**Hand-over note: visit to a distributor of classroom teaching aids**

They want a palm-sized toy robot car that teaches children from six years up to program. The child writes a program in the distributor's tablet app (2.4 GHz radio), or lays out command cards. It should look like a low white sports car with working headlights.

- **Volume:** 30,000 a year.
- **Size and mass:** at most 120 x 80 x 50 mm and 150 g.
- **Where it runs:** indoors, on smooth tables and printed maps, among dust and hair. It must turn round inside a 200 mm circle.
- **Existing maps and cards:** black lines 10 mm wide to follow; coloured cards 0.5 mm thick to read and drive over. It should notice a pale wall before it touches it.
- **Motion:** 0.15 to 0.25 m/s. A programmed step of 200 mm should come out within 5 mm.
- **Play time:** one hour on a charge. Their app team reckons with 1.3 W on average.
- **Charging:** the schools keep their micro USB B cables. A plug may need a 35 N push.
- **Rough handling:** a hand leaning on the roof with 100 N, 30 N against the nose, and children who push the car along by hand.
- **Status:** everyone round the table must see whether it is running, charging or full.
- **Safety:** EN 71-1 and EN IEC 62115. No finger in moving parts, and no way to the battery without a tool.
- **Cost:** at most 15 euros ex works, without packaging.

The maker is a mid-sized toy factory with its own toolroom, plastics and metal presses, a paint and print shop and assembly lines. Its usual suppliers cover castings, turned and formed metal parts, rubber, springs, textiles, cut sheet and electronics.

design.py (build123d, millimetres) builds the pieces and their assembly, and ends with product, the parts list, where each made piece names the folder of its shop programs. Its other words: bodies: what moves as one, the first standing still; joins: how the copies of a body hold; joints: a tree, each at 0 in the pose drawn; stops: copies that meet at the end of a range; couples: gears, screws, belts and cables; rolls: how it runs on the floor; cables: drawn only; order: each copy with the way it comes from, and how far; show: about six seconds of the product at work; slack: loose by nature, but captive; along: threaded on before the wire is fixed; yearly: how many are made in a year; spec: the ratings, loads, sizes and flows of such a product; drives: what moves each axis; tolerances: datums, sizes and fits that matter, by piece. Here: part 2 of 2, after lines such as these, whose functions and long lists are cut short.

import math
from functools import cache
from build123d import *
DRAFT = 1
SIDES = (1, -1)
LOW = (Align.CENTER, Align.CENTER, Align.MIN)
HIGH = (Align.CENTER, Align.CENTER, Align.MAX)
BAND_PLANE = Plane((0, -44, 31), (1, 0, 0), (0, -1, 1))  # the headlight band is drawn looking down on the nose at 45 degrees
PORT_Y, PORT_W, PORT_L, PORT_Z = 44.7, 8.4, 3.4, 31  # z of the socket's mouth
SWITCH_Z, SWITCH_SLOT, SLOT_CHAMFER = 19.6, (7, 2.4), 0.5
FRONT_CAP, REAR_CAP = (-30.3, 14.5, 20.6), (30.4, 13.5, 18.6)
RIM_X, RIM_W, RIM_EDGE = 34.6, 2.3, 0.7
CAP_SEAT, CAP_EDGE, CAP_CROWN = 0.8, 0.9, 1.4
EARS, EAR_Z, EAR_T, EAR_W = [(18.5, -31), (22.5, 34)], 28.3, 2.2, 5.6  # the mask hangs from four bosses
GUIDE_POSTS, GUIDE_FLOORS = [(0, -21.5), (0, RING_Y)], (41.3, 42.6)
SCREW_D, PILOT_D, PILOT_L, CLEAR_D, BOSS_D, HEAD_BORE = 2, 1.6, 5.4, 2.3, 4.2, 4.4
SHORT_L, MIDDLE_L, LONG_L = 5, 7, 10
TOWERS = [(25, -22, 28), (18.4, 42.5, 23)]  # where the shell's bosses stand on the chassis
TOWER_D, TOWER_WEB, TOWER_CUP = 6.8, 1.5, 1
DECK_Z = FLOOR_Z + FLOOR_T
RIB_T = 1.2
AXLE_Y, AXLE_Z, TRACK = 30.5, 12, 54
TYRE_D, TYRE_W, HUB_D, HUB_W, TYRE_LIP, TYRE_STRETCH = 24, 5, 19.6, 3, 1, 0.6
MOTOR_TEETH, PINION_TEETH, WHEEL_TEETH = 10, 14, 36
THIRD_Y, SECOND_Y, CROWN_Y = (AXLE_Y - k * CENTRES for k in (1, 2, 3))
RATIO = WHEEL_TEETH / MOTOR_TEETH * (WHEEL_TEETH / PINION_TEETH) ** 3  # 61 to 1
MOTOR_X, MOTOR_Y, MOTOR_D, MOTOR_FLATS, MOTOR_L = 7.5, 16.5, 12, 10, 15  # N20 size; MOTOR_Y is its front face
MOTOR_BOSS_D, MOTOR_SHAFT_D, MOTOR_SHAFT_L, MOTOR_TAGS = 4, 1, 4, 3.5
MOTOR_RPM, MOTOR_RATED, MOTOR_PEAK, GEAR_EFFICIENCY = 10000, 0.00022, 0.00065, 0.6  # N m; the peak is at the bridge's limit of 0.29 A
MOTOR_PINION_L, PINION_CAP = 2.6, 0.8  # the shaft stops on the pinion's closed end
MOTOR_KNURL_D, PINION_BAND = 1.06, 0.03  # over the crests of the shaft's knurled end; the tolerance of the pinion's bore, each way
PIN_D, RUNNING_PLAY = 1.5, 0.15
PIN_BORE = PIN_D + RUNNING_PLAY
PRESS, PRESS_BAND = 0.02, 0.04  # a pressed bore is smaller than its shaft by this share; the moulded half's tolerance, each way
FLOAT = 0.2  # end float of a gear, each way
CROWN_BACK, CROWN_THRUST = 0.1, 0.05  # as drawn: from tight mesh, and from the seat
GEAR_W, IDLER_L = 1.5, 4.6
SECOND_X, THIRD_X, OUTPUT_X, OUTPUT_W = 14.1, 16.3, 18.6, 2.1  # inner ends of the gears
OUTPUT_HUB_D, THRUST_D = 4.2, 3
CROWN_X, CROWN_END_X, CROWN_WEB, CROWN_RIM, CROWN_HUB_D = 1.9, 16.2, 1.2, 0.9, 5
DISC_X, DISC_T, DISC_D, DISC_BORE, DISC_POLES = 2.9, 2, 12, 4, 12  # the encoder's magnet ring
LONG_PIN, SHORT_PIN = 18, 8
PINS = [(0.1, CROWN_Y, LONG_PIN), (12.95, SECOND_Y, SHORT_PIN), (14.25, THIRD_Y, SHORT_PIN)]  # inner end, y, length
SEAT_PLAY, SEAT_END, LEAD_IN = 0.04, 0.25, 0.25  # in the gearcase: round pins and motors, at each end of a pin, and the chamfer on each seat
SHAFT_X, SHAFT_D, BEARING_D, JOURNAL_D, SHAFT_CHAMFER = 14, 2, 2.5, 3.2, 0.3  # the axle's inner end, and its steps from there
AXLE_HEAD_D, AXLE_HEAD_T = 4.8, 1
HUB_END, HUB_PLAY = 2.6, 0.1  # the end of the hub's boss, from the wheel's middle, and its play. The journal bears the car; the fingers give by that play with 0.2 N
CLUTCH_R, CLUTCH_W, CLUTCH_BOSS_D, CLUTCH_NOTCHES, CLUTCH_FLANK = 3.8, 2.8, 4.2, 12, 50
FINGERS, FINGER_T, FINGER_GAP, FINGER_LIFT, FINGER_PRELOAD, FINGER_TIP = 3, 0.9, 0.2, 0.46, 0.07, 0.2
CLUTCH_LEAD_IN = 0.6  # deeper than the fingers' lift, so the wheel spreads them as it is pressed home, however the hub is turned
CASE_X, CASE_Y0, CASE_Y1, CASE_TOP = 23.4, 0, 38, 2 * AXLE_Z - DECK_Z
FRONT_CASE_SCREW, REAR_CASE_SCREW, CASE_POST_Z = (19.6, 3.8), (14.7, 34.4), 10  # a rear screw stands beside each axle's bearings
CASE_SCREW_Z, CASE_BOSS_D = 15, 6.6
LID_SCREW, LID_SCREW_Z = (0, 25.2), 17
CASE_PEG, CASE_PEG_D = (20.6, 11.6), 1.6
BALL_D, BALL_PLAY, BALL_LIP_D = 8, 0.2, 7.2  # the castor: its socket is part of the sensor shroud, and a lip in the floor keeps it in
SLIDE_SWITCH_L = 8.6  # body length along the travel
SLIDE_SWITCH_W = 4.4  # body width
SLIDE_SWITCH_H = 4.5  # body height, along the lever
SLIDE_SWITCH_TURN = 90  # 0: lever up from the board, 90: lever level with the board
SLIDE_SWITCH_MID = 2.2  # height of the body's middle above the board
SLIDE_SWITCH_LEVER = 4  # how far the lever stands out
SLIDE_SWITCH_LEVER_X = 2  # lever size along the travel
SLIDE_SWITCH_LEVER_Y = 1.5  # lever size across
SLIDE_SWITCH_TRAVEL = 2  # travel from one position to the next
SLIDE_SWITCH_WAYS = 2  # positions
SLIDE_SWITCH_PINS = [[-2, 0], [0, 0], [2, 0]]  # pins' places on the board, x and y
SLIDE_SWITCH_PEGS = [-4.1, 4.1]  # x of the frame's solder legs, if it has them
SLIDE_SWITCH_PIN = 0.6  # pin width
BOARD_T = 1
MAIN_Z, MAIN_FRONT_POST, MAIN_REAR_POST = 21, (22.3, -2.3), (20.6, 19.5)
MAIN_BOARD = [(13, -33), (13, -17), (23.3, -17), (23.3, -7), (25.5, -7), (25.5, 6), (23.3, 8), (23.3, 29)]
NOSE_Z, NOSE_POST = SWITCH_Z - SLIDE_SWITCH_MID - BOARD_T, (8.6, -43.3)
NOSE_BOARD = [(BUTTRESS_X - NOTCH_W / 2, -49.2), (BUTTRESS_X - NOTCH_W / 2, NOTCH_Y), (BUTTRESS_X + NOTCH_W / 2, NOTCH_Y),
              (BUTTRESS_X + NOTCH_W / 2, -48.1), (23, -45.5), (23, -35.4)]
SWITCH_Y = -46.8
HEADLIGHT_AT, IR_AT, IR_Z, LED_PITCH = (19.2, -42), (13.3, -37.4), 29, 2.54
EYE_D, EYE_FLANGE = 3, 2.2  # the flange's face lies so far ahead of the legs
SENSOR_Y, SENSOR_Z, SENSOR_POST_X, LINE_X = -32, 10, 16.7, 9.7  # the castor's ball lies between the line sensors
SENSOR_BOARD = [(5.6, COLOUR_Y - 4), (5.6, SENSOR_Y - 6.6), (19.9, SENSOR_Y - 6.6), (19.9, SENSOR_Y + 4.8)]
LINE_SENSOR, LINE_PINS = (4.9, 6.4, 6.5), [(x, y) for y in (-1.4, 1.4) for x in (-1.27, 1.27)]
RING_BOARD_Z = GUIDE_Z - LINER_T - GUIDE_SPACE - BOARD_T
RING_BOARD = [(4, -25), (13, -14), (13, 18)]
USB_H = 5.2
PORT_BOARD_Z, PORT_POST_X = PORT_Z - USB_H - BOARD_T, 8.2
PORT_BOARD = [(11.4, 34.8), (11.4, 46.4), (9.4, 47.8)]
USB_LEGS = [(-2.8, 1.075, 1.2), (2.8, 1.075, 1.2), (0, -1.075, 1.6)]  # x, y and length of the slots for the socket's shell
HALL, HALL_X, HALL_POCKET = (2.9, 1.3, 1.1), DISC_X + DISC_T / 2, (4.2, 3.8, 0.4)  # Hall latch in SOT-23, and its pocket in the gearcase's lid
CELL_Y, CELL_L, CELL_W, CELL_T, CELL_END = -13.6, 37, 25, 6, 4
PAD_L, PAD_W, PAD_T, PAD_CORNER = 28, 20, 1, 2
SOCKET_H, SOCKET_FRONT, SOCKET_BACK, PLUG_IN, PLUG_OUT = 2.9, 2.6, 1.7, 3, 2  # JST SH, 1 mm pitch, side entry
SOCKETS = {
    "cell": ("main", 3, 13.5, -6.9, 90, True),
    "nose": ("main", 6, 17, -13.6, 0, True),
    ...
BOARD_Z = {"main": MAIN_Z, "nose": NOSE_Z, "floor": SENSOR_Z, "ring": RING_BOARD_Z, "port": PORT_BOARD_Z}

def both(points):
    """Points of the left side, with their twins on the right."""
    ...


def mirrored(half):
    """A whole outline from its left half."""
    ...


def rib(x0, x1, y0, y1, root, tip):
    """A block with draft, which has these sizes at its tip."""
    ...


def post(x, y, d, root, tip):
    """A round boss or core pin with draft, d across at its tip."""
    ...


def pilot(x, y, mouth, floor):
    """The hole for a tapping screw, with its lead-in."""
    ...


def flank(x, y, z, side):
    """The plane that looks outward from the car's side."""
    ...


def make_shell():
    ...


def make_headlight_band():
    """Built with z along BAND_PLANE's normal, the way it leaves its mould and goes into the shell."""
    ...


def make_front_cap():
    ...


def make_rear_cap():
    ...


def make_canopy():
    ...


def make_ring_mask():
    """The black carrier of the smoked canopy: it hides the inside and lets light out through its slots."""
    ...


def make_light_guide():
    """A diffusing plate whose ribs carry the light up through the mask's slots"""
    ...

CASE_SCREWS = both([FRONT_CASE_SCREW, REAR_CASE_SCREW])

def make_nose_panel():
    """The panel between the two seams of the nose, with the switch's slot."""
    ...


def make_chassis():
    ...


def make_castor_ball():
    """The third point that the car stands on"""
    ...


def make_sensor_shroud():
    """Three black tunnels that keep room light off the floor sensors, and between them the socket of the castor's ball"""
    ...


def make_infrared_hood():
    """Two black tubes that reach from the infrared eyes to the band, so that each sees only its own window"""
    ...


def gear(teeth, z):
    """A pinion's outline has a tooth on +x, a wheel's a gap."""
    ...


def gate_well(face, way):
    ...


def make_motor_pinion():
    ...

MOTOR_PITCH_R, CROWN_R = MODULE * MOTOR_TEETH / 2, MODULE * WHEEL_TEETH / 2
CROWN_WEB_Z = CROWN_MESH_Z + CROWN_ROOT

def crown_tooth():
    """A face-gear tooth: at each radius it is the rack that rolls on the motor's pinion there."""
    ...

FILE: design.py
def make_crown_gear():
    """Face gear and first pinion in one. Its inner hub carries the encoder's magnet, and a plain boss at its outer end takes the thrust."""
    length, seat, back = CROWN_END_X - CROWN_X, DISC_X + DISC_T - CROWN_X, CROWN_WEB_Z + CROWN_WEB
    with BuildPart() as crown:
        with Locations((0, 0, CROWN_WEB_Z)):
            Cylinder(CROWN_R + CROWN_RIM, CROWN_WEB, align=LOW)
        with PolarLocations(0, WHEEL_TEETH, 180 / WHEEL_TEETH):
            add(crown_tooth())
        extrude(gear(PINION_TEETH, back), length - FLOAT - back)
        add([post(0, 0, CROWN_HUB_D, CROWN_WEB_Z, seat), post(0, 0, THRUST_D, length - FLOAT, length)])
        Cylinder(DISC_BORE * (1 + PRESS) / 2, seat, align=LOW)
        chamfer(crown.faces().sort_by(Axis.Z)[0].edges(), 0.3)
        Cylinder(PIN_BORE / 2, length, align=LOW, mode=Mode.SUBTRACT)
        chamfer(crown.edges().filter_by(GeomType.CIRCLE).filter_by(lambda e: abs(e.radius - PIN_BORE / 2) < 0.01 and e.is_closed), 0.15)
    return crown.part


def make_encoder_disc():
    """A magnet ring with twelve poles on its rim, read through the closed lid: 204 counts for a turn of the wheel, 0.37 mm each."""
    with BuildPart() as disc:
        Cylinder(DISC_D / 2, DISC_T, align=LOW)
        Cylinder(DISC_BORE / 2, DISC_T, align=LOW, mode=Mode.SUBTRACT)
    return disc.part


def make_idler_gear():
    with BuildPart() as idler:
        Cylinder(PIN_BORE / 2 + 0.9, FLOAT, align=LOW)
        extrude(gear(WHEEL_TEETH, FLOAT), GEAR_W)
        extrude(gear(PINION_TEETH, FLOAT + GEAR_W), IDLER_L - FLOAT - GEAR_W)
        Cylinder(PIN_BORE / 2, IDLER_L, align=LOW, mode=Mode.SUBTRACT)
        chamfer(idler.edges().filter_by(GeomType.CIRCLE).filter_by(lambda e: abs(e.radius - PIN_BORE / 2) < 0.01 and e.is_closed), 0.15)
        add(gate_well(FLOAT, -1), mode=Mode.SUBTRACT)
    return idler.part


def make_output_gear():
    with BuildPart() as output:
        extrude(gear(WHEEL_TEETH, 0), OUTPUT_W)
        Cylinder(OUTPUT_HUB_D / 2, OUTPUT_W + FLOAT, align=LOW)
        Cylinder(SHAFT_D * (1 - PRESS) / 2, 10, mode=Mode.SUBTRACT)
        chamfer(output.edges().filter_by(GeomType.CIRCLE).filter_by(lambda e: e.is_closed and e.radius < SHAFT_D / 2), 0.1)
        add(gate_well(OUTPUT_W, 1), mode=Mode.SUBTRACT)
    return output.part


# From the wheel's middle: the hub's web, and the two ends of the clutch wheel
HUB_WEB_Z = HUB_W / 2 - RIB_T
CLUTCH_Z0, CLUTCH_Z1 = CASE_X + FLOAT - TRACK / 2, HUB_WEB_Z - HUB_PLAY / 2
# Along the axle: the shoulders that the output gear and the clutch wheel are pressed to, which set its end float, and its head
WHEEL_AT = TRACK / 2 - SHAFT_X
GEAR_STOP, CLUTCH_STOP, HEAD_AT = OUTPUT_X + OUTPUT_W + FLOAT - SHAFT_X, WHEEL_AT + CLUTCH_Z1, WHEEL_AT + HUB_END + HUB_PLAY / 2
# Straight knurls for these two; their crests rise and their troughs sink as much, so the mean diameter stays
KNURL_PITCH, KNURL_RISE = 0.3, 0.06
KNURLS = [(OUTPUT_X - SHAFT_X, GEAR_STOP - 0.3), (WHEEL_AT + CLUTCH_Z0 + 0.3, CLUTCH_STOP - 0.3)]
AXLE_PROFILE = [(0, 0), (SHAFT_D / 2 - SHAFT_CHAMFER, 0), (SHAFT_D / 2, SHAFT_CHAMFER), (SHAFT_D / 2, GEAR_STOP), (BEARING_D / 2, GEAR_STOP),
                (BEARING_D / 2, CLUTCH_STOP), (JOURNAL_D / 2, CLUTCH_STOP), (JOURNAL_D / 2, HEAD_AT), (AXLE_HEAD_D / 2, HEAD_AT),
                (AXLE_HEAD_D / 2, HEAD_AT + AXLE_HEAD_T - SHAFT_CHAMFER), (AXLE_HEAD_D / 2 - SHAFT_CHAMFER, HEAD_AT + AXLE_HEAD_T), (0, HEAD_AT + AXLE_HEAD_T)]


def make_axle():
    with BuildPart() as axle:
        with BuildSketch(Plane.XZ):
            Polygon(*AXLE_PROFILE, align=None)
        revolve()
    return axle.part


def clutch_nose(tip):
    """A finger's nose, or the notch for it, on +x with its tip at that radius."""
    end = CLUTCH_R + FINGER_GAP + 0.1
    half = FINGER_TIP / 2 + (end - tip) / math.tan(math.radians(CLUTCH_FLANK))
    with BuildSketch() as nose:
        Polygon((tip, FINGER_TIP / 2), (tip, -FINGER_TIP / 2), (end, -half), (end, half), align=None)
    return nose.sketch


def make_clutch_wheel():
    """Pressed on the axle, it drives the hub by its notches, and keeps it against the axle's head."""
    bore, foot = BEARING_D * (1 - PRESS) / 2, CLUTCH_Z1 - CLUTCH_W
    notch = clutch_nose(CLUTCH_R - FINGER_LIFT + FINGER_PRELOAD)
    with BuildPart() as clutch:
        with BuildSketch(Plane.XZ):
            Polygon((bore, CLUTCH_Z0), (CLUTCH_BOSS_D / 2, CLUTCH_Z0), (CLUTCH_BOSS_D / 2, foot), (CLUTCH_R, foot), (CLUTCH_R, CLUTCH_Z1 - CLUTCH_LEAD_IN),
                    (CLUTCH_R - CLUTCH_LEAD_IN, CLUTCH_Z1), (bore + 0.15, CLUTCH_Z1), (bore, CLUTCH_Z1 - 0.15), align=None)
        revolve()
        with BuildSketch(Plane.XY.offset(foot)):
            with PolarLocations(0, CLUTCH_NOTCHES):
                add(notch)
        extrude(amount=CLUTCH_W, mode=Mode.SUBTRACT)
    return clutch.part


def make_wheel_hub():
    """It sits free on the axle's journal. Each of its fingers runs from the rim to the clutch wheel, in a window of the web."""
    bore, r, w = (JOURNAL_D + HUB_PLAY) / 2, HUB_D / 2, HUB_W / 2
    boss, inside, finger = bore + RIB_T, r - RIB_T, CLUTCH_R + FINGER_GAP
    nose, from_corner = clutch_nose(CLUTCH_R - FINGER_LIFT), (Align.MIN, Align.MIN)
    with BuildPart() as hub:
        with BuildSketch(Plane.XZ):
            Polygon((bore, HUB_WEB_Z), (inside - 0.05, HUB_WEB_Z), (inside, -w), (r - 0.3, -w), (r, -w + 0.3), (r, w), (boss, w), (boss - 0.05, HUB_END),
                    (bore + 0.3, HUB_END), (bore, HUB_END - 0.3), align=None)
        revolve()
        with BuildSketch(Plane.XY.offset(HUB_WEB_Z)):
            with PolarLocations(0, FINGERS), Locations((finger - 1, -1.8)):
                Rectangle(FINGER_T + 2, HUB_D, align=from_corner)
            Circle(inside - 0.05, mode=Mode.INTERSECT)
        extrude(amount=RIB_T, mode=Mode.SUBTRACT)
        with BuildSketch():
            with PolarLocations(0, FINGERS), Locations((finger, -0.8)):
                Rectangle(FINGER_T, HUB_D, align=from_corner)
            Circle(inside + 0.5, mode=Mode.INTERSECT)
        extrude(amount=w, both=True)
        with BuildSketch(Plane.XY.offset(-w)):
            with PolarLocations(0, FINGERS):
                add(nose)
        extrude(amount=w + HUB_WEB_Z)
    return hub.part


def make_tyre():
    """Stretched over the hub, whose rim lies between its two lips."""
    seat, lip, w = (HUB_D - TYRE_STRETCH) / 2, HUB_D / 2 - TYRE_LIP, TYRE_W / 2
    with BuildPart() as tyre:
        with BuildSketch(Plane.XZ) as section:
            Polygon((lip, -w), (TYRE_D / 2, -w), (TYRE_D / 2, w), (lip, w), (lip, HUB_W / 2), (seat, HUB_W / 2), (seat, -HUB_W / 2), (lip, -HUB_W / 2), align=None)
            fillet(section.vertices().group_by(Axis.X)[-1], 1)
        revolve()
    return tyre.part


def motor_section(grow):
    with BuildSketch() as can:
        Circle(MOTOR_D / 2 + grow)
        Rectangle(MOTOR_FLATS + 2 * grow, 2 * MOTOR_D, mode=Mode.INTERSECT)
    return can.sketch


def motor_plane(side):
    """On a motor's front face, looking along its shaft."""
    return Plane((side * MOTOR_X, MOTOR_Y, AXLE_Z), (1, 0, 0), (0, -1, 0))


MOTOR_END_Y = MOTOR_Y + MOTOR_L
CROWN_SEAT_X = CROWN_X - 2 * FLOAT + CROWN_THRUST
WALL_X = SECOND_X - FLOAT  # the face of the wall between motor and gears
# The ribs of the left drive, alike in case and lid: x from, x to, y from, y to
CASE_RIBS = [
    (-CROWN_SEAT_X, CROWN_SEAT_X, CROWN_Y - 2.5, CROWN_Y + 2.5),  # inner seat of the crown gear's pin
    (CROWN_END_X + CROWN_THRUST, CROWN_END_X + 2.8, CROWN_Y - 3, CROWN_Y + 2),  # its outer seat
    (-1, WALL_X - 0.2, MOTOR_Y - RIB_T, MOTOR_Y),  # the motor's front wall
    (-1, WALL_X - 0.2, MOTOR_Y + 3, MOTOR_Y + 3 + RIB_T),  # its two saddles
    (-1, WALL_X - 0.2, MOTOR_END_Y - 4.5, MOTOR_END_Y - 4.5 + RIB_T),
    (MOTOR_X + 2.6, WALL_X - 0.2, MOTOR_END_Y + FLOAT, MOTOR_END_Y + FLOAT + RIB_T),  # its rear stop
    (WALL_X - RIB_T - 0.1, WALL_X, CROWN_Y + 3.4, CASE_Y1 - 0.6),
    (SECOND_X + IDLER_L + FLOAT, CASE_X - 0.6, SECOND_Y - 1.5, SECOND_Y + 1.5),
    (WALL_X - 0.6, THIRD_X - FLOAT, THIRD_Y - 1.4, THIRD_Y + 1.4),
    (THIRD_X + IDLER_L + FLOAT, CASE_X - 0.6, THIRD_Y - 1.8, THIRD_Y + 1.8),
    (WALL_X - 0.6, THIRD_X - FLOAT, AXLE_Y - 1.9, AXLE_Y + 1.9),  # the axle's two bearings
    (OUTPUT_X + OUTPUT_W + 2 * FLOAT, CASE_X - 0.6, AXLE_Y - 2.5, AXLE_Y + 2.5),
]
# Where each gear lies between its seats: x from, x to, y
GEAR_BAYS = [(CROWN_SEAT_X, CROWN_END_X + CROWN_THRUST, CROWN_Y), (WALL_X, SECOND_X + IDLER_L + FLOAT, SECOND_Y),
             (THIRD_X - FLOAT, THIRD_X + IDLER_L + FLOAT, THIRD_Y), (THIRD_X - FLOAT, OUTPUT_X + OUTPUT_W + 2 * FLOAT, AXLE_Y)]
# The half seats: x from, x to, y, diameter
PIN_SEATS = [(x - SEAT_END, x + length + SEAT_END, y, PIN_D + SEAT_PLAY) for x, y, length in PINS]
AXLE_SEATS = [(SHAFT_X - 2 * FLOAT, OUTPUT_X, AXLE_Y, SHAFT_D + RUNNING_PLAY), (OUTPUT_X + 1, CASE_X + 1, AXLE_Y, BEARING_D + RUNNING_PLAY)]


def mouth(x0, x1, y, width, way):
    """The chamfer round a seat or bay, in the face where case and lid meet."""
    with BuildPart() as flare:
        for depth, grow in ((0, LEAD_IN), (2 * LEAD_IN, -LEAD_IN)):
            with BuildSketch(Plane.XY.offset(AXLE_Z + way * depth)):
                with Locations(((x0 + x1) / 2, y)):
                    Rectangle(abs(x1 - x0) + 2 * grow, width + 2 * grow)
        loft(ruled=True)
    return flare.part


def half_seat(x0, x1, y, d, side, way):
    with BuildPart() as seat:
        with Locations(flank(x0, y, AXLE_Z, side)):
            Cylinder(d / 2, x1 - x0, rotation=(0, 0, -90 * way), align=LOW)
        add(mouth(side * x0, side * x1, y, d, way))
    return seat.part


def case_half(floor, *bosses):
    """One half of the gearcase, from its floor to the plane of all its axes, with half of each seat. The seats are cut last, through ribs and bosses."""
    depth, way = abs(AXLE_Z - floor), math.copysign(1, floor - AXLE_Z)
    mid_floor = floor - way * RIB_T / 2
    with BuildPart() as half:
        for inset, mode in ((0, Mode.ADD), (RIB_T, Mode.SUBTRACT)):
            with BuildSketch(Plane.XY.offset(AXLE_Z)):
                with Locations((0, (CASE_Y0 + CASE_Y1) / 2)):
                    RectangleRounded(2 * (CASE_X - inset), CASE_Y1 - CASE_Y0 - 2 * inset, 2.5 - inset)
            extrude(amount=way * (depth - inset), taper=DRAFT, mode=mode)
        add([rib(side * x0, side * x1, y0, y1, mid_floor, AXLE_Z) for x0, x1, y0, y1 in CASE_RIBS for side in SIDES])
        add([post(x, y, CASE_BOSS_D, mid_floor, AXLE_Z) for x, y in CASE_SCREWS])
        add([post(x, y, BOSS_D - 0.6, mid_floor, AXLE_Z) for x, y in both([CASE_PEG])])
        add([post(*LID_SCREW, BOSS_D + 0.3, mid_floor, AXLE_Z), *bosses])
        for side in SIDES:
            with Locations(motor_plane(side).offset(-MOTOR_L - FLOAT)):
                add(motor_room(), mode=Mode.SUBTRACT)
            add(mouth(side * (MOTOR_X - MOTOR_FLATS / 2), side * (MOTOR_X + MOTOR_FLATS / 2), MOTOR_Y + (MOTOR_L + FLOAT) / 2, MOTOR_L + FLOAT, way), mode=Mode.SUBTRACT)
            for x0, x1, y in GEAR_BAYS:
                add(mouth(side * x0, side * x1, y, 2 * THRUST_D, way), mode=Mode.SUBTRACT)
            for seat in PIN_SEATS + AXLE_SEATS:
                add(half_seat(*seat, side, way), mode=Mode.SUBTRACT)
    return half.part


def motor_room():
    with BuildPart() as bay:
        with BuildSketch():
            Circle((MOTOR_D + SEAT_PLAY) / 2)
            Polygon(*mirrored([(MOTOR_FLATS / 2, -MOTOR_D), (MOTOR_FLATS / 2 + 0.1, 0), (MOTOR_FLATS / 2, MOTOR_D)]), align=None, mode=Mode.INTERSECT)
        extrude(amount=MOTOR_L + FLOAT)
        with Locations((0, 0, MOTOR_L)):
            Cylinder(MOTOR_BOSS_D / 2 + 0.03, 2 * RIB_T, align=LOW)
    return bay.part


def make_gearcase():
    with BuildPart() as case:
        add(case_half(DECK_Z))
        add([post(x, y, BOSS_D + 0.3, DECK_Z - 1, CASE_POST_Z) for x, y in CASE_SCREWS], mode=Mode.SUBTRACT)  # these sit over the chassis's posts
        add([post(x, y, CLEAR_D, CASE_POST_Z - 1, AXLE_Z) for x, y in CASE_SCREWS], mode=Mode.SUBTRACT)
        add(pilot(*LID_SCREW, AXLE_Z, DECK_Z + RIB_T + 1), mode=Mode.SUBTRACT)
        add([post(x, y, CASE_PEG_D, DECK_Z - 1, AXLE_Z - 2) for x, y in both([CASE_PEG])], mode=Mode.SUBTRACT)  # cores out the pegs' posts
        with Locations(*[(x, y, AXLE_Z) for x, y in both([CASE_PEG])]):
            Cylinder(CASE_PEG_D / 2, 2, align=LOW)
        chamfer(case.edges().group_by(Axis.Z)[-1], 0.3)
    return case.part


def make_gearcase_lid():
    with BuildPart() as lid:
        add(case_half(CASE_TOP, post(*LID_SCREW, CASE_BOSS_D, CASE_TOP - 0.5, LID_SCREW_Z - RIB_T)))
        floor = MAIN_Z + BOARD_T - SHORT_L - 0.8
        for x, y in both([MAIN_REAR_POST]):
            add([post(x, y, BOSS_D + 0.1, CASE_TOP - 0.5, floor - 0.9), post(x, y, BOSS_D, CASE_TOP - 0.5, MAIN_Z)])
            add(pilot(x, y, MAIN_Z, floor), mode=Mode.SUBTRACT)
        for (x, y), z in [(at, CASE_SCREW_Z) for at in CASE_SCREWS] + [(LID_SCREW, LID_SCREW_Z)]:
            add([post(x, y, HEAD_BORE - 0.1, CASE_TOP + 1, z), post(x, y, CLEAR_D, z + 0.5, AXLE_Z)], mode=Mode.SUBTRACT)
        add([post(x, y, CASE_PEG_D + 0.05, AXLE_Z - 0.1, AXLE_Z + 5) for x, y in both([CASE_PEG])], mode=Mode.SUBTRACT)
        with BuildSketch(Plane.XY.offset(CASE_TOP)):
            with Locations(*both([(HALL_X, CROWN_Y)])):
                RectangleRounded(*HALL_POCKET[:2], 0.5)
        extrude(amount=-HALL_POCKET[2], mode=Mode.SUBTRACT)
        with BuildSketch(Plane.XY.offset(CASE_TOP)):
            with Locations(*both([(MOTOR_X - 0.5, MOTOR_END_Y + 2.2)])):
                RectangleRounded(4.5, 3, 0.8)  # the motors' leads come out here
        extrude(amount=-RIB_T - 0.1, mode=Mode.SUBTRACT)
    return lid.part


def make_motor():
    with BuildPart() as motor:
        extrude(motor_section(0), -MOTOR_L)
        fillet(motor.faces().sort_by(Axis.Z)[-1].edges(), 0.4)
        Cylinder(MOTOR_BOSS_D / 2, 0.8, align=LOW)
        with Locations((0, 0, -MOTOR_L)):
            Cylinder(2, 1, align=HIGH)
            with Locations((0, MOTOR_TAGS), (0, -MOTOR_TAGS)):
                Box(0.3, 1.5, 2.6, align=HIGH)  # solder tags
            with Locations((0, 0, -2.4)):
                Box(0.3, 2 * MOTOR_TAGS, 0.3)
            with Locations((0, 0, -3.3)):
                Box(2.4, 3, 1.6)  # suppression capacitor across them
        with Locations((0, 0, -MOTOR_L + 1)):
            Cylinder(MOTOR_SHAFT_D / 2 + 0.03, MOTOR_L, align=LOW, mode=Mode.SUBTRACT)
    return motor.part


def make_motor_shaft():
    with BuildPart() as shaft:
        with Locations((0, 0, MOTOR_SHAFT_L)):
            Cylinder(MOTOR_SHAFT_D / 2, MOTOR_L + MOTOR_SHAFT_L - 1.1, align=HIGH)
    return shaft.part



LED_LEGS = [(x + d * LED_PITCH / 2, y) for x, y in both([HEADLIGHT_AT, IR_AT]) for d in SIDES]
SWITCH_LEGS = [(x, SWITCH_Y, 0.9) for x, _ in SLIDE_SWITCH_PINS] + [(x, SWITCH_Y, 1.5) for x in SLIDE_SWITCH_PEGS]
# Each board's outline, screw holes and holes for leads (x, y, d)
BOARDS = {
    "main": (MAIN_BOARD, both([MAIN_FRONT_POST, MAIN_REAR_POST]), []),
    "nose": (NOSE_BOARD, both([NOSE_POST]), SWITCH_LEGS + [(x, y, 0.9) for x, y in LED_LEGS]),
    "floor": (SENSOR_BOARD, both([(SENSOR_POST_X, SENSOR_Y)]), [(side * LINE_X + x, SENSOR_Y + y, 0.8) for side in SIDES for x, y in LINE_PINS]),
    "ring": (RING_BOARD, GUIDE_POSTS, []),
    "port": (PORT_BOARD, both([(PORT_POST_X, PORT_Y)]), []),
}
BOARD_HOLE_D, BOARD_CORNER = 2.2, 0.8


def board_outline(name):
    with BuildSketch() as face:
        Polygon(*mirrored(BOARDS[name][0]), align=None)
        fillet(face.vertices(), BOARD_CORNER)
    return face.sketch


def bare_board(name):
    _, screws, leads = BOARDS[name]
    with BuildPart() as board:
        with BuildSketch():
            add(board_outline(name))
            for x, y, d in [(x, y, BOARD_HOLE_D) for x, y in screws] + leads:
                with Locations((x, y)):
                    Circle(d / 2, mode=Mode.SUBTRACT)
            for x, y, length in USB_LEGS if name == "port" else []:
                with Locations((x, PORT_Y + y)):
                    SlotOverall(length, 0.5, mode=Mode.SUBTRACT)
        extrude(amount=BOARD_T)
    return board.part


def make_main_board():
    return bare_board("main")


def make_nose_board():
    return bare_board("nose")


def make_floor_board():
    return bare_board("floor")


def make_ring_board():
    return bare_board("ring")


def make_port_board():
    return bare_board("port")


def make_slide_switch_body():
    run = SLIDE_SWITCH_TRAVEL * (SLIDE_SWITCH_WAYS - 1)
    with BuildPart() as body:
        with Locations(Location((0, 0, SLIDE_SWITCH_MID), (SLIDE_SWITCH_TURN, 0, 0))):
            Box(SLIDE_SWITCH_L - 0.4, SLIDE_SWITCH_W - 0.4, SLIDE_SWITCH_H)  # base
            with Locations((0, 0, 0.4)):
                Box(SLIDE_SWITCH_L, SLIDE_SWITCH_W, SLIDE_SWITCH_H - 0.8)  # steel frame folded round it
            with Locations((0, 0, SLIDE_SWITCH_H / 2)):
                Box(SLIDE_SWITCH_LEVER_X + run + 0.2, SLIDE_SWITCH_LEVER_Y + 0.2, 2, mode=Mode.SUBTRACT)
        with Locations(*[(x, y, -1.2) for x, y in SLIDE_SWITCH_PINS]):
            Box(SLIDE_SWITCH_PIN, 0.4, 4)
        for x in SLIDE_SWITCH_PEGS:
            with Locations((x, 0, -1)):
                Box(0.3, 1.1, 4)
    return body.part


def make_slide_switch_lever():
    with BuildPart() as lever:  # drawn at the -x end of its travel
        with Locations(Location((-SLIDE_SWITCH_TRAVEL * (SLIDE_SWITCH_WAYS - 1) / 2, 0, SLIDE_SWITCH_MID), (SLIDE_SWITCH_TURN, 0, 0))):
            with Locations((0, 0, SLIDE_SWITCH_H / 2 - 0.95)):
                Box(SLIDE_SWITCH_LEVER_X, SLIDE_SWITCH_LEVER_Y, SLIDE_SWITCH_LEVER + 0.95, align=(Align.CENTER, Align.CENTER, Align.MIN))
    return lever.part


def make_headlight():
    with BuildPart() as led:
        Cylinder(2.9, 1, align=LOW)
        Cylinder(2.5, 6.1, align=LOW)
        with Locations((0, 0, 6.1)):
            Sphere(2.5)
        with Locations(*both([(LED_PITCH / 2, 0)])):
            Box(0.5, 0.5, 2.5, align=HIGH)
    return led.part


def make_infrared_eye():
    """A 3 mm emitter or phototransistor on formed legs, looking forward through the hood and the headlight band."""
    height = IR_Z - NOSE_Z - BOARD_T
    with BuildPart() as eye:
        with Locations(Plane((0, 1 - EYE_FLANGE, height), z_dir=(0, -1, 0))):
            Cylinder(1.9, 1, align=LOW)
            Cylinder(EYE_D / 2, 3.66, align=LOW)
            with Locations((0, 0, 3.66)):
                Sphere(EYE_D / 2)
        with Locations(*both([(LED_PITCH / 2, 0.25, height + 0.25)])):
            Box(0.5, 1.6, 0.5, align=(Align.CENTER, Align.MAX, Align.MAX))
            Box(0.5, 0.5, height + 2.75, align=(Align.CENTER, Align.MAX, Align.MAX))
        Box(LED_PITCH + 1.2, 1.6, 5, align=LOW)  # nylon spacer on the legs
    return eye.part


def make_line_sensor():
    with BuildPart() as sensor:
        Box(*LINE_SENSOR, align=LOW)
        with Locations((0, 1.5, LINE_SENSOR[2]), (0, -1.5, LINE_SENSOR[2])):
            Cylinder(1.2, 0.6, align=HIGH, mode=Mode.SUBTRACT)  # emitter and receiver
        with Locations(*LINE_PINS):
            Box(0.45, 0.45, 2, align=HIGH)
    return sensor.part


def make_hall_latch():
    with BuildPart() as latch:
        Box(*HALL, align=LOW)
        with Locations((0.95, -0.9), (-0.95, -0.9), (0, 0.9)):
            Box(0.4, 0.6, 0.2, align=LOW)
    return latch.part


def make_usb_socket():
    """Upright micro USB B socket: 7.5 x 2.45 outside, 6.9 x 1.85 inside."""
    section = lambda w, h: mirrored([(w / 2 - 0.8, -h / 2), (w / 2, -h / 2 + 0.8), (w / 2, h / 2)])
    with BuildPart() as socket:
        with BuildSketch():
            Polygon(*section(7.5, 2.45), align=None)
        extrude(amount=USB_H)
        with BuildSketch(Plane.XY.offset(USB_H)):
            Polygon(*section(6.9, 1.85), align=None)
        extrude(amount=-3.6, mode=Mode.SUBTRACT)
        with Locations((0, 0.3)):
            Box(5, 0.6, USB_H - 0.8, align=LOW)  # tongue
        for x, y, length in USB_LEGS:
            with Locations((x, y)):
                Box(length - 0.5, 0.3, 1.6, align=HIGH)
    return socket.part


def plug_nose(ways, tight=0):
    """The keyed part of a JST SH plug, which holds in its socket by friction."""
    with BuildPart() as nose:
        with BuildSketch(Plane.XZ.offset(SOCKET_FRONT)):
            with Locations((0, SOCKET_H / 2)):
                Rectangle(ways + 0.4, 1.8)
                with Locations((0, -0.4)):
                    Rectangle(ways + 1 + tight, 0.6)
        extrude(amount=-PLUG_IN)
    return nose.part


def make_socket(ways):
    with BuildPart() as socket:
        with Locations((0, (SOCKET_BACK - SOCKET_FRONT) / 2)):
            Box(ways + 2, SOCKET_FRONT + SOCKET_BACK, SOCKET_H, align=LOW)
        with Locations((0, SOCKET_BACK + 0.3)), GridLocations(1, 1, ways, 1):
            Box(0.25, 0.7, 0.2, align=LOW)
        add(plug_nose(ways), mode=Mode.SUBTRACT)
    return socket.part


def make_plug(ways):
    with BuildPart() as plug:
        add(plug_nose(ways, 0.06))
        with Locations((0, -SOCKET_FRONT - PLUG_OUT / 2, SOCKET_H / 2)):
            Box(ways + 2, PLUG_OUT, 2.2)
    return plug.part


def make_cell():
    with BuildPart() as cell:
        with Locations((-CELL_END / 2, 0)):
            Box(CELL_L - CELL_END, CELL_W, CELL_T, align=LOW)
        fillet(cell.edges().filter_by(Axis.X), 1.8)
        with Locations(((CELL_L - CELL_END) / 2, 0, CELL_T / 2)):
            Box(CELL_END, CELL_W - 1.5, CELL_T * 0.8)  # protection board under tape
    return cell.part


def make_cell_pad():
    with BuildPart() as pad:
        with BuildSketch():
            RectangleRounded(PAD_L, PAD_W, PAD_CORNER)
        extrude(amount=PAD_T)
    return pad.part

def make_screw(length):
    """Pan-head tapping screw with a cross recess."""
    r = SCREW_D / 2
    with BuildPart() as screw:
        with BuildSketch(Plane.XZ):
            Polygon((0, -length), (0.2, -length), (r, 1.6 - length), (r, 0), (1.9, 0), (1.9, 0.95), (1.3, 1.65), (0, 1.65), align=None)
        revolve()
        with Locations((0, 0, 1.65)):
            Box(2, 0.45, 1, align=HIGH, mode=Mode.SUBTRACT)
            Box(0.45, 2, 1, align=HIGH, mode=Mode.SUBTRACT)
    return screw.part


def make_pin(length):
    with BuildPart() as pin:
        Cylinder(PIN_D / 2, length, align=LOW)
        chamfer(pin.edges().filter_by(GeomType.CIRCLE), 0.15)
    return pin.part


def upright(x, y, z):
    return Location((x, y, z))


def hanging(x, y, z):
    return Location((x, y, z), (0, 180, 0))


def socket_place(name):
    board, _, x, y, heading, on_top = SOCKETS[name]
    return Location((x, y, BOARD_Z[board] + BOARD_T * on_top), (0, 0, heading)) * Rot(0, 0 if on_top else 180, 0)


WAYS = {2: "Two-way", 3: "Three-way", 4: "Four-way", 5: "Five-way", 6: "Six-way", 7: "Seven-way"}
CONNECTORS = {ways: [name for name, socket in SOCKETS.items() if socket[1] == ways] for ways in WAYS}
SHORT_SCREWS = {
    "main": [upright(x, y, MAIN_Z + BOARD_T) for x, y in BOARDS["main"][1]],
    "port": [upright(x, y, PORT_BOARD_Z + BOARD_T) for x, y in BOARDS["port"][1]],
}
MIDDLE_SCREWS = {
    "nose": [upright(x, y, NOSE_Z + BOARD_T) for x, y in BOARDS["nose"][1]],
    "floor": [upright(x, y, SENSOR_Z + BOARD_T) for x, y in BOARDS["floor"][1]],
    "canopy": [hanging(x, y, EAR_Z - EAR_T) for x, y in both(EARS)],
    "ring": [hanging(x, y, RING_BOARD_Z) for x, y in GUIDE_POSTS],
    "shell": [hanging(x, y, z - TOWER_WEB) for x, y, z in both(TOWERS)],
}
LONG_SCREWS = {"drive": [upright(x, y, CASE_SCREW_Z) for x, y in CASE_SCREWS], "lid": [upright(*LID_SCREW, LID_SCREW_Z)]}

if __name__ == "__main__":
    front_cap, rear_cap, motor, motor_shaft, pinion = make_front_cap(), make_rear_cap(), make_motor(), make_motor_shaft(), make_motor_pinion()
    crown, disc, idler, output, axle, hub, tyre = make_crown_gear(), make_encoder_disc(), make_idler_gear(), make_output_gear(), make_axle(), make_wheel_hub(), make_tyre()
    long_pin, short_pin, headlight, line_sensor = make_pin(LONG_PIN), make_pin(SHORT_PIN), make_headlight(), make_line_sensor()
    clutch, hall_latch = make_clutch_wheel(), make_hall_latch()
    sockets, plugs, screws = {n: make_socket(n) for n in WAYS}, {n: make_plug(n) for n in WAYS}, {n: make_screw(n) for n in (SHORT_L, MIDDLE_L, LONG_L)}
    on_axis = lambda x, y: [flank(x, y, AXLE_Z, side).location for side in SIDES]
    assembly = Compound(children=[
        Location() * make_chassis(),  # Chassis-1
        Location() * make_shell(),  # Shell-1
        Location() * make_nose_panel(),  # Nose panel-1
        Location() * make_canopy(),  # Canopy-1
        Location() * make_ring_mask(),  # Ring mask-1
        Location() * make_light_guide(),  # Light guide-1
        BAND_PLANE.location * make_headlight_band(),  # Headlight band-1
        *[flank(RIM_X - CAP_SEAT, *FRONT_CAP[:2], side).location * front_cap for side in SIDES],  # Front cap
        *[flank(RIM_X - CAP_SEAT, *REAR_CAP[:2], side).location * rear_cap for side in SIDES],  # Rear cap
        upright(0, SENSOR_Y, BALL_D / 2) * make_castor_ball(),  # Castor ball-1
        Location() * make_sensor_shroud(),  # Sensor shroud-1
        Location() * make_infrared_hood(),  # Infrared hood-1
        Location() * make_gearcase(),  # Gearcase-1
        Location() * make_gearcase_lid(),  # Gearcase lid-1
        *[motor_plane(side).location * motor for side in SIDES],  # Motor
        *[motor_plane(side).location * motor_shaft for side in SIDES],  # Motor shaft
        *[motor_plane(side).offset(MOTOR_SHAFT_L - MOTOR_PINION_L).location * pinion for side in SIDES],  # Motor pinion
        *[place * crown for place in on_axis(CROWN_X, CROWN_Y)],  # Crown gear
        *[place * disc for place in on_axis(DISC_X, CROWN_Y)],  # Encoder disc
        *[place * idler for place in on_axis(SECOND_X, SECOND_Y) + on_axis(THIRD_X, THIRD_Y)],  # Idler gear
        *[place * output for place in on_axis(OUTPUT_X, AXLE_Y)],  # Output gear
        *[place * long_pin for place in on_axis(*PINS[0][:2])],  # Crown pin
        *[place * short_pin for x, y, _ in PINS[1:] for place in on_axis(x, y)],  # Idler pin
        *[place * axle for place in on_axis(SHAFT_X, AXLE_Y)],  # Axle
        *[place * clutch for place in on_axis(TRACK / 2, AXLE_Y)],  # Clutch wheel
        *[place * hub for place in on_axis(TRACK / 2, AXLE_Y)],  # Wheel hub
        *[place * tyre for place in on_axis(TRACK / 2, AXLE_Y)],  # Tyre
        upright(0, 0, MAIN_Z) * make_main_board(),  # Main board-1
        upright(0, 0, NOSE_Z) * make_nose_board(),  # Nose board-1
        upright(0, 0, SENSOR_Z) * make_floor_board(),  # Floor board-1
        upright(0, 0, RING_BOARD_Z) * make_ring_board(),  # Ring board-1
        upright(0, 0, PORT_BOARD_Z) * make_port_board(),  # Port board-1
        upright(0, SWITCH_Y, NOSE_Z + BOARD_T) * make_slide_switch_body(),  # Switch body-1
        upright(SLIDE_SWITCH_TRAVEL, SWITCH_Y, NOSE_Z + BOARD_T) * make_slide_switch_lever(),  # Switch lever-1
        *[upright(x, y, NOSE_Z + BOARD_T) * headlight for x, y in both([HEADLIGHT_AT])],  # Headlight
        upright(*IR_AT, NOSE_Z + BOARD_T) * make_infrared_eye(),  # Infrared emitter-1
        upright(-IR_AT[0], IR_AT[1], NOSE_Z + BOARD_T) * make_infrared_eye(),  # Infrared receiver-1
        *[hanging(side * LINE_X, SENSOR_Y, SENSOR_Z) * line_sensor for side in SIDES],  # Line sensor
        *[hanging(side * HALL_X, CROWN_Y, MAIN_Z) * hall_latch for side in SIDES],  # Encoder sensor
        upright(0, PORT_Y, PORT_BOARD_Z + BOARD_T) * make_usb_socket(),  # USB socket-1
        *[socket_place(name) * sockets[2] for name in CONNECTORS[2]],  # Two-way socket
        socket_place("cell") * sockets[3],  # Three-way socket-1
        *[socket_place(name) * sockets[4] for name in CONNECTORS[4]],  # Four-way socket
        *[socket_place(name) * sockets[5] for name in CONNECTORS[5]],  # Five-way socket
        *[socket_place(name) * sockets[6] for name in CONNECTORS[6]],  # Six-way socket
        *[socket_place(name) * sockets[7] for name in CONNECTORS[7]],  # Seven-way socket
        *[socket_place(name) * plugs[2] for name in CONNECTORS[2]],  # Two-way plug
        socket_place("cell") * plugs[3],  # Three-way plug-1
        *[socket_place(name) * plugs[4] for name in CONNECTORS[4]],  # Four-way plug
        *[socket_place(name) * plugs[5] for name in CONNECTORS[5]],  # Five-way plug
        *[socket_place(name) * plugs[6] for name in CONNECTORS[6]],  # Six-way plug
        *[socket_place(name) * plugs[7] for name in CONNECTORS[7]],  # Seven-way plug
        upright(-CELL_END / 2, CELL_Y, DECK_Z) * make_cell_pad(),  # Cell pad-1
        upright(0, CELL_Y, DECK_Z + PAD_T) * make_cell(),  # Cell-1
        *[place * screws[SHORT_L] for places in SHORT_SCREWS.values() for place in places],  # Short screw
        *[place * screws[MIDDLE_L] for places in MIDDLE_SCREWS.values() for place in places],  # Screw
        *[place * screws[LONG_L] for places in LONG_SCREWS.values() for place in places],  # Long screw
    ])


def made(name, material, finish):
    return {name: {"folder": name.lower().replace(" ", "_"), "material": material, "finish": finish}}


def bought(name, what, material, finish, grams):
    return {name: {"bought": what, "material": material, "finish": finish, "grams": grams}}


def connector(name, half):
    """The copy of a socket or plug."""
    ways = SOCKETS[name][1]
    return f"{WAYS[ways]} {half}-{CONNECTORS[ways].index(name) + 1}"


def screws_of(use):
    """The copies of the screws that fasten one thing."""
    for piece, uses in (("Short screw", SHORT_SCREWS), ("Screw", MIDDLE_SCREWS), ("Long screw", LONG_SCREWS)):
        if use in uses:
            return [f"{piece}-{k + 1}" for k, owner in enumerate(owner for owner, places in uses.items() for _ in places) if owner == use]


def at_plug(name, leaving=True):
    """Where the wires leave or enter a plug, their direction, and the way from pin 1 to the last pin."""
    place = socket_place(name)
    way = lambda x, y: (place * Pos(x, y, 0)).position - place.position
    return (place * Pos(0, -SOCKET_FRONT - PLUG_OUT, SOCKET_H / 2)).position, way(0, -1 if leaving else 1), way(1, 0)


def harness(colours, *route):
    """Wires side by side at the plugs' pitch. Each point of the route: place, direction, and the way across."""
    spot = lambda v: [round(c, 2) for c in v]
    beside = lambda offset: [["body", spot(Vector(p) + Vector(across).normalized() * offset), spot(Vector(way).normalized())] for p, way, across in route]
    return [{"d": WIRE_D, "finish": f"{colour} pvc", "through": beside(k - (len(colours) - 1) / 2)} for k, colour in enumerate(colours)]


def motor_leads(name, side):
    x, y = side * MOTOR_X, MOTOR_END_Y + 2
    return [harness(COLOURS[:2], at_plug(name), ((x, y, CASE_TOP), DOWN, RIGHT), ((x, y, AXLE_Z + tag), DOWN, RIGHT))[k]
            for k, tag in enumerate((MOTOR_TAGS, -MOTOR_TAGS))]


def put(*copies, way=None, travel=30):
    return {"put": list(copies), **({"from": list(way), "travel": travel} if way else {})}


def plug_in(name):
    return put(connector(name, "plug"), way=at_plug(name)[1], travel=PLUG_IN + 0.5)


def populated(name, *steps):
    """A board with its sockets and leaded parts."""
    own = [put(connector(key, "socket"), way=UP if socket[5] else DOWN, travel=10) for key, socket in SOCKETS.items() if socket[0] == name]
    return {"group": f"{name} board", "steps": [put(f"{name.capitalize()} board-1"), *own, *steps]}


def roll_in(shaft, y):
    """A wheel is set against the pinion ahead of it and rolled down on it into its seats."""
    return {"put": [shaft], "turn": {"at": [0, y - CROWN_R, AXLE_Z], "axis": X, "angle": 14}, "path": [[0, 0.7, 0.15], [0, 0, 30]]}


def gear_train(n, side):
    """One side's shafts, each built up on its own; a film of grease keeps each pin in its gear."""
    out, inward = (side, 0, 0), (-side, 0, 0)
    return [
        {"group": f"wheel {n}", "steps": [put(f"Wheel hub-{n}"), put(f"Tyre-{n}", way=out, travel=10)]},
        {"group": f"axle {n}", "steps": [put(f"Axle-{n}"), *[put(part, way=inward, travel=20) for part in (f"@wheel {n}", f"Clutch wheel-{n}", f"Output gear-{n}")]]},
        {"group": f"third {n}", "steps": [put(f"Idler gear-{n + 2}"), put(f"Idler pin-{n + 2}", way=out, travel=10)]},
        {"group": f"second {n}", "steps": [put(f"Idler gear-{n}"), put(f"Idler pin-{n}", way=out, travel=10)]},
        {"group": f"crown {n}", "steps": [put(f"Crown gear-{n}"), put(f"Encoder disc-{n}", way=inward, travel=10), put(f"Crown pin-{n}", way=out, travel=20)]},
        {"group": f"motor {n}", "steps": [put(f"Motor-{n}", f"Motor shaft-{n}"), put(f"Motor pinion-{n}", way=FORWARD, travel=10)]},
        # One gripper holds the crown gear and the other the motor, and they go down into the case together
        {"group": f"first stage {n}", "steps": [put(f"@crown {n}"), put(f"@motor {n}", way=Y, travel=10)]},
    ]


X, Y, UP, RIGHT, FORWARD, DOWN = (1, 0, 0), (0, 1, 0), (0, 0, 1), (-1, 0, 0), (0, -1, 0), (0, 0, -1)
WIRE_D, COLOURS = 0.8, ("red", "black", "white", "yellow", "green", "blue", "orange")  # AWG 28
DRIVES = [("left", 1, 1), ("right", 2, -1)]  # name, copy and side
STAGES = [("wheel", AXLE_Y, TRACK / 2), ("third gear", THIRD_Y, THIRD_X + 2), ("second gear", SECOND_Y, SECOND_X + 2), ("crown gear", CROWN_Y, MOTOR_X + 2)]
MOTOR = f"micro DC motor N20, 3 V 0.5 W, 10000 rpm, shaft 1 mm with its end knurled to {MOTOR_KNURL_D}, with suppression capacitor"
SWITCH = "slide switch SPDT, 8.6 x 4.4, 2 mm travel, lever 4, right angle"
WHITE, BLACK = "#f2f2f0 gloss plastic", "black plastic"

product = {
    "name": "AI coding toy robot car",
    "yearly": 30000,
    "pieces": {
        **made("Chassis", "ABS", WHITE),
        **made("Shell", "ABS", WHITE),
        **made("Nose panel", "ABS", WHITE),
        **made("Canopy", "PC", "black clear"),
        **made("Ring mask", "ABS", "#0a0a0c plastic"),
        **made("Light guide", "PC", "#1e46ff plastic"),
        **made("Headlight band", "PC", "#bfe6ff plastic"),
        **made("Front cap", "ABS", "#1c1818 plastic"),
        **made("Rear cap", "ABS", "#1c1818 plastic"),
        **made("Sensor shroud", "acetal (POM)", BLACK),
        **made("Infrared hood", "ABS", BLACK),
        **made("Gearcase", "acetal (POM)", "dark grey plastic"),
        **made("Gearcase lid", "acetal (POM)", "dark grey plastic"),
        **made("Motor pinion", "acetal (POM)", "white plastic"),
        **made("Crown gear", "PA6", "#e8e0c8 plastic"),
        **made("Idler gear", "acetal (POM)", "white plastic"),
        **made("Output gear", "PA6", "#e8e0c8 plastic"),
        **made("Axle", "cold-heading steel C10C", "nickel"),
        **made("Clutch wheel", "PA6", "#e8e0c8 plastic"),
        **made("Wheel hub", "acetal (POM)", "dark grey plastic"),
        **made("Tyre", "silicone", "black rubber"),
        **made("Cell pad", "foam", "black foam"),
        **made("Main board", "FR4", "green"),
        **made("Nose board", "FR4", "green"),
        **made("Floor board", "FR4", "green"),
        **made("Ring board", "FR4", "white"),
        **made("Port board", "FR4", "green"),
        **bought("Motor", MOTOR, "steel", "zinc steel", 4.9),
        **bought("Motor shaft", MOTOR, "steel", "steel", 0.11),
        **bought("Switch body", SWITCH, "zinc steel", "zinc steel", 0.37),
        **bought("Switch lever", SWITCH, "pom", BLACK, 0.04),
        **bought("Headlight", "white LED 5 mm, 20 mA, wide beam", "epoxy", "clear", 0.3),
        **bought("Infrared emitter", "infrared LED 3 mm, 940 nm, 20 mA, 0.03 W, formed legs with spacer", "epoxy", "light blue plastic", 0.2),
        **bought("Infrared receiver", "infrared phototransistor 3 mm SFH309FA, with daylight filter, formed legs with spacer", "epoxy", BLACK, 0.2),
        **bought("Line sensor", "reflective optical sensor ITR20001", "epoxy", BLACK, 0.3),
        **bought("Encoder sensor", "Hall latch DRV5013FA, 1.3 mT (3.4 at most), SOT-23", "epoxy", BLACK, 0.01),
        **bought("Encoder disc", f"encoder magnet ring {DISC_D} x {DISC_BORE} x {DISC_T}, {DISC_POLES} poles, rubber-bonded ferrite", "bonded ferrite", "dark grey plastic", 0.74),
        **bought("USB socket", "micro USB B socket, upright, 5 V 1.8 A", "stainless steel", "dark grey steel", 0.3),
        **{name: piece for ways, word in WAYS.items() for name, piece in {
            **bought(f"{word} socket", f"JST SH socket, {ways} ways, 1 A, side entry", "PA6", "beige plastic", round(0.02 * ways, 2)),
            **bought(f"{word} plug", f"JST SH plug, {ways} ways, 1 A, with crimped leads", "PA6", "white plastic", round(0.05 * ways, 2))}.items()},
        **bought("Cell", "lithium pouch cell 602535, 3.7 V, 0.5 Ah, 1 A steady, with protection board, 10k thermistor and three leads",
                 "cell in aluminium foil", "aluminium", 10.5),
        "Castor ball": {"bought": f"BALL {BALL_D}"},
        "Crown pin": {"bought": f"ISO2338 {PIN_D}x{LONG_PIN}"},
        "Idler pin": {"bought": f"ISO2338 {PIN_D}x{SHORT_PIN}"},
        "Short screw": {"bought": f"TAPPING {SCREW_D}x{SHORT_L}"},
        "Screw": {"bought": f"TAPPING {SCREW_D}x{MIDDLE_L}"},
        "Long screw": {"bought": f"TAPPING {SCREW_D}x{LONG_L}"},
    },
    "bodies": {
        "body": ["Chassis-1"],
        "switch": ["Switch lever-1"],
        "castor": ["Castor ball-1"],
        **{f"{name} {part}": copies for name, n, _ in DRIVES for part, copies in (
            ("wheel", [f"Axle-{n}", f"Output gear-{n}", f"Clutch wheel-{n}", f"Wheel hub-{n}", f"Tyre-{n}"]),
            ("third gear", [f"Idler gear-{n + 2}"]),
            ("second gear", [f"Idler gear-{n}"]),
            ("crown gear", [f"Crown gear-{n}", f"Encoder disc-{n}"]),
            ("rotor", [f"Motor shaft-{n}", f"Motor pinion-{n}"]))},
    },
    "joins": [
        ["Cell pad-1", "Chassis-1", "glue"],  # the pad is foam tape, sticky on both sides
        ["Cell-1", "Cell pad-1", "glue"],
        ["Canopy-1", "Ring mask-1", "glue"],
        *[[copy, "Shell-1", "glue"] for copy in ("Headlight band-1", "Front cap-1", "Front cap-2", "Rear cap-1", "Rear cap-2")],
        *[[f"{a}-{n}", f"{b}-{n}", "press"] for n in (1, 2)
          for a, b in (("Motor pinion", "Motor shaft"), ("Encoder disc", "Crown gear"), ("Output gear", "Axle"), ("Clutch wheel", "Axle"))],
        *[["Infrared hood-1", eye, "glue"] for eye in ("Infrared emitter-1", "Infrared receiver-1")],
        *[[f"Tyre-{n}", f"Wheel hub-{n}", "press"] for n in (1, 2)],  # stretched on by 3%, and kept on by its two lips
        *[[copy, "Nose board-1", "solder"] for copy in ("Switch body-1", "Headlight-1", "Headlight-2", "Infrared emitter-1", "Infrared receiver-1")],
        *[[f"{part}-{n}", board, "solder"] for n in (1, 2) for part, board in (("Line sensor", "Floor board-1"), ("Encoder sensor", "Main board-1"))],
        ["USB socket-1", "Port board-1", "solder"],
        *[[connector(name, "socket"), f"{socket[0].capitalize()} board-1", "solder"] for name, socket in SOCKETS.items()],
        *[[connector(name, "plug"), connector(name, "socket"), "press"] for name in SOCKETS],  # a friction lock, which a hand pulls apart
    ],
    "joints": [
        *[{"name": f"{name} {part}", "type": "hinge", "on": "body", "moves": f"{name} {part}", "at": [side * x, y, AXLE_Z], "axis": X}
          for name, _, side in DRIVES for part, y, x in STAGES],
        *[{"name": f"{name} rotor", "type": "hinge", "on": "body", "moves": f"{name} rotor", "at": [side * MOTOR_X, MOTOR_Y, AXLE_Z], "axis": Y}
          for name, _, side in DRIVES],
        {"name": "castor", "type": "ball", "on": "body", "moves": "castor", "at": [0, SENSOR_Y, BALL_D / 2], "axis": UP, "slack": True},
        {"name": "switch", "type": "slide", "on": "body", "moves": "switch", "at": [SLIDE_SWITCH_TRAVEL / 2, SWITCH_Y - 2, SWITCH_Z], "axis": X,
         "range": [-SLIDE_SWITCH_TRAVEL, 0]},
    ],
    "stops": [{"joint": "switch", "at": end, "between": ["Switch lever-1", "Switch body-1"]} for end in (-SLIDE_SWITCH_TRAVEL, 0)],
    "couples": [{"follows": f"{name} {follower}", "drive": f"{name} {driver}", "ratio": ratio, "between": between} for name, n, side in DRIVES
                for follower, driver, ratio, between in (
        ("third gear", "wheel", -WHEEL_TEETH / PINION_TEETH, [f"Idler gear-{n + 2}", f"Output gear-{n}"]),
        ("second gear", "third gear", -WHEEL_TEETH / PINION_TEETH, [f"Idler gear-{n}", f"Idler gear-{n + 2}"]),
        ("crown gear", "second gear", -WHEEL_TEETH / PINION_TEETH, [f"Crown gear-{n}", f"Idler gear-{n}"]),
        ("rotor", "crown gear", -side * WHEEL_TEETH / MOTOR_TEETH, [f"Motor pinion-{n}", f"Crown gear-{n}"]))],
    "drives": [{"joint": f"{name} wheel", "by": [f"Motor-{n}", f"Motor shaft-{n}"], "rated": round(MOTOR_RATED * RATIO * GEAR_EFFICIENCY, 3),
                "peak": round(MOTOR_PEAK * RATIO * GEAR_EFFICIENCY, 3),
                "speed": round(6 * MOTOR_RPM / RATIO), "brake": False} for name, n, _ in DRIVES],
    "rolls": {"along": [0, -1, 0], "wheels": [["left wheel", "Tyre-1"], ["right wheel", "Tyre-2"]]},
    # Rails: USB 5 V 0.3 A (port board, port harness) -> TP4056 charger -> cell 3.7 V 0.5 Ah (cell leads; the white one is its thermistor's).
    #   USB 5 V -> the charge lamps (ring harness): the rings glow red while the cell charges and green when it is full, with the switch on or off.
    #   The slide switch (nose harness) turns on a P-channel MOSFET, which gives VSW, 3.7 V, 0.35 A on average and 0.95 A with both wheels held.
    #   The controller senses USB 5 V and sleeps on it, as it does when left idle: the car then draws 0.2 mA, so the charger ends its charge.
    #   VSW -> DRV8833, each bridge limited to 0.29 A and pulsed down to 3 V -> motors (motor leads); it brakes by shorting them.
    #   VSW -> AP2112 -> 3.3 V 0.2 A -> ESP32-S3 and buzzer.
    #   3.3 V -> a second MOSFET, which is off when the car sleeps -> sensor rail, 65 mA: both encoder sensors (main board); the infrared
    #   receiver (nose harness); line sensors, colour sensor, and a 5 V charge pump for the colour sensor's lamp, 14 mA (floor harness).
    #   VSW -> headlights and the infrared emitter (nose harness) and the ring LEDs (ring harness), each switched by a transistor.
    # The car has no stop button: the switch cuts motors and logic.
    "cables": [
        *harness(COLOURS[:3], ((CELL_L / 2, CELL_Y, DECK_Z + PAD_T + CELL_T / 2), X, Y), ((24.2, CELL_Y, 14), UP, Y),
                 ((24.8, -11.5, 20.5), (0, 0.4, 1), Y), ((21.5, -7.6, 24.4), (-1, 0.4, 0), Y), at_plug("cell", False)),
        *motor_leads("left motor", 1),
        *motor_leads("right motor", -1),
        *harness(COLOURS[:6], at_plug("nose"), ((16.6, -23, 21.5), (-0.1, -1, -0.8), X), ((13, -27.5, 17.3), (-1, -0.4, -0.1), (0.3, -0.6, 0.8)),
                 ((5.5, -28.8, 17.6), (-1, -0.3, 0), (-0.2, 0.6, 0.8)), at_plug("nose board", False)),
        *harness(COLOURS, at_plug("floor"), ((-17, -23, 19.5), DOWN, X), ((-17, -18.5, 15.5), Y, X), ((-8.5, -10, 14.5), X, FORWARD),
                 ((0, -19, 13), FORWARD, RIGHT), at_plug("floor board", False)),
        # The only lead to the shell, about 100 mm long: it is plugged in with the shell on its side beside the car, and coils up inside the ring mask's skirt
        *harness(COLOURS[:5], at_plug("rings"), ((-15, 13, 26.5), Y, RIGHT), ((0, 23.5, 28), X, Y), ((16, 10, 28), FORWARD, X), ((8.5, 2, 28.5), RIGHT, FORWARD),
                 ((3, 8, 29.5), Y, RIGHT), ((-2, 14, 30.5), RIGHT, FORWARD), ((-7, 8, 31.5), FORWARD, X), at_plug("ring board", False)),
        *harness(COLOURS[:4], at_plug("port"), ((14.6, 34, 24.4), (-0.3, 1, 0), (-1, -0.3, 0)), ((9.5, 38.4, 22.6), (-1, 0.3, -0.1), (-0.3, -1, 0)),
                 at_plug("port board", False)),
    ],
    # Each plug hangs on its leads from the start, and is listed where it is pushed home; the gears are greased before the lid goes on
    "order": [
        put("Chassis-1"),
        put("Castor ball-1", way=UP),
        put("Sensor shroud-1", way=UP),
        populated("floor", put("Line sensor-1", "Line sensor-2", way=DOWN, travel=10), plug_in("floor board")),
        put("@floor board", way=UP),
        put(*screws_of("floor"), way=UP),
        put("Cell pad-1", way=UP),
        put("Cell-1", way=UP),
        *gear_train(1, 1),
        *gear_train(2, -1),
        {"group": "drive", "steps": [
            put("Gearcase-1"),
            *[put(f"@first stage {n}", way=UP) for n in (1, 2)],
            *[roll_in(f"@{shaft} {n}", y) for n in (1, 2) for shaft, y in (("second", SECOND_Y), ("third", THIRD_Y), ("axle", AXLE_Y))],
            put("Gearcase lid-1", way=UP),
            put(*screws_of("lid"), way=UP)]},
        put("@drive", way=UP),
        put(*screws_of("drive"), way=UP),
        put("Nose panel-1", way=UP),
        populated("nose", put("Switch body-1", "Switch lever-1", way=UP, travel=10),
                  put("Headlight-1", "Headlight-2", "Infrared emitter-1", "Infrared receiver-1", way=UP, travel=10),
                  put("Infrared hood-1", way=FORWARD, travel=15), plug_in("nose board")),
        {"put": ["@nose board"], "path": [[0, 0, 0.2], [0, 9, 0], [0, 0, 30]]},
        put(*screws_of("nose"), way=UP),
        populated("main", put("Encoder sensor-1", "Encoder sensor-2", way=DOWN, travel=10)),
        put("@main board", way=UP),
        put(*screws_of("main"), way=UP),
        populated("port", put("USB socket-1", way=UP, travel=10), plug_in("port board")),
        *[plug_in(name) for name in ("left motor", "right motor", "nose", "floor")],
        put("@port board", way=UP),
        put(*screws_of("port"), way=UP),
        plug_in("port"),
        populated("ring", plug_in("ring board")),
        {"group": "rings", "steps": [put("Ring mask-1"), put("Canopy-1", way=UP), put("Light guide-1", way=DOWN), put("@ring board", way=DOWN),
                                     put(*screws_of("ring"), way=DOWN)]},
        {"group": "top", "steps": [
            put("Shell-1"),
            *[put(f"Front cap-{n}", f"Rear cap-{n}", way=(side, 0, 0), travel=10) for _, n, side in DRIVES],
            {"put": ["Headlight band-1"], "path": [list(BAND_PLANE.z_dir * -3), [0, 0, -40]]},
            put("@rings", way=DOWN, travel=50),
            put(*screws_of("canopy"), way=DOWN, travel=40)]},
        *[plug_in(name) for name in ("rings", "cell")],
        put("@top", way=UP, travel=50),
        put(*screws_of("shell"), way=DOWN, travel=40),
    ],
    "show": [
        {"move": {"switch": -SLIDE_SWITCH_TRAVEL}, "seconds": 0.4},
        {"move": {"switch": 0}, "seconds": 0.4},
        {"light": True, "seconds": 0.7},
        {"move": {"roll": 150}, "seconds": 2},
        {"move": {"roll": 75}, "seconds": 1.2},
        {"move": {"roll": 0}, "seconds": 1.2},
    ],
    "tolerances": {name: {"features": [{"at": at, "size": [-band, band]}]} for name, at, band in (
        ("Motor pinion", [0, 0, MOTOR_PINION_L / 2], PINION_BAND),
        ("Output gear", [0, 0, OUTPUT_W / 2], PRESS_BAND),
        ("Clutch wheel", [0, 0, CLUTCH_Z1 - CLUTCH_W / 2], PRESS_BAND),
        ("Crown gear", [DISC_BORE * (1 + PRESS) / 2, 0, DISC_T], PRESS_BAND))},
    "spec": {
        "size": [72, 106, 45], "grams": 120, "volts": 3.7, "watts": 1.3, "run_hours": 1,
        "loads": [
            {"on": "Canopy-1", "newtons": 100, "way": DOWN},  # a hand that leans on the roof
            {"on": "USB socket-1", "newtons": 35, "way": DOWN},  # the most that a micro USB plug may need
            {"on": "Nose panel-1", "newtons": 30, "way": Y},
        ],
    },
}
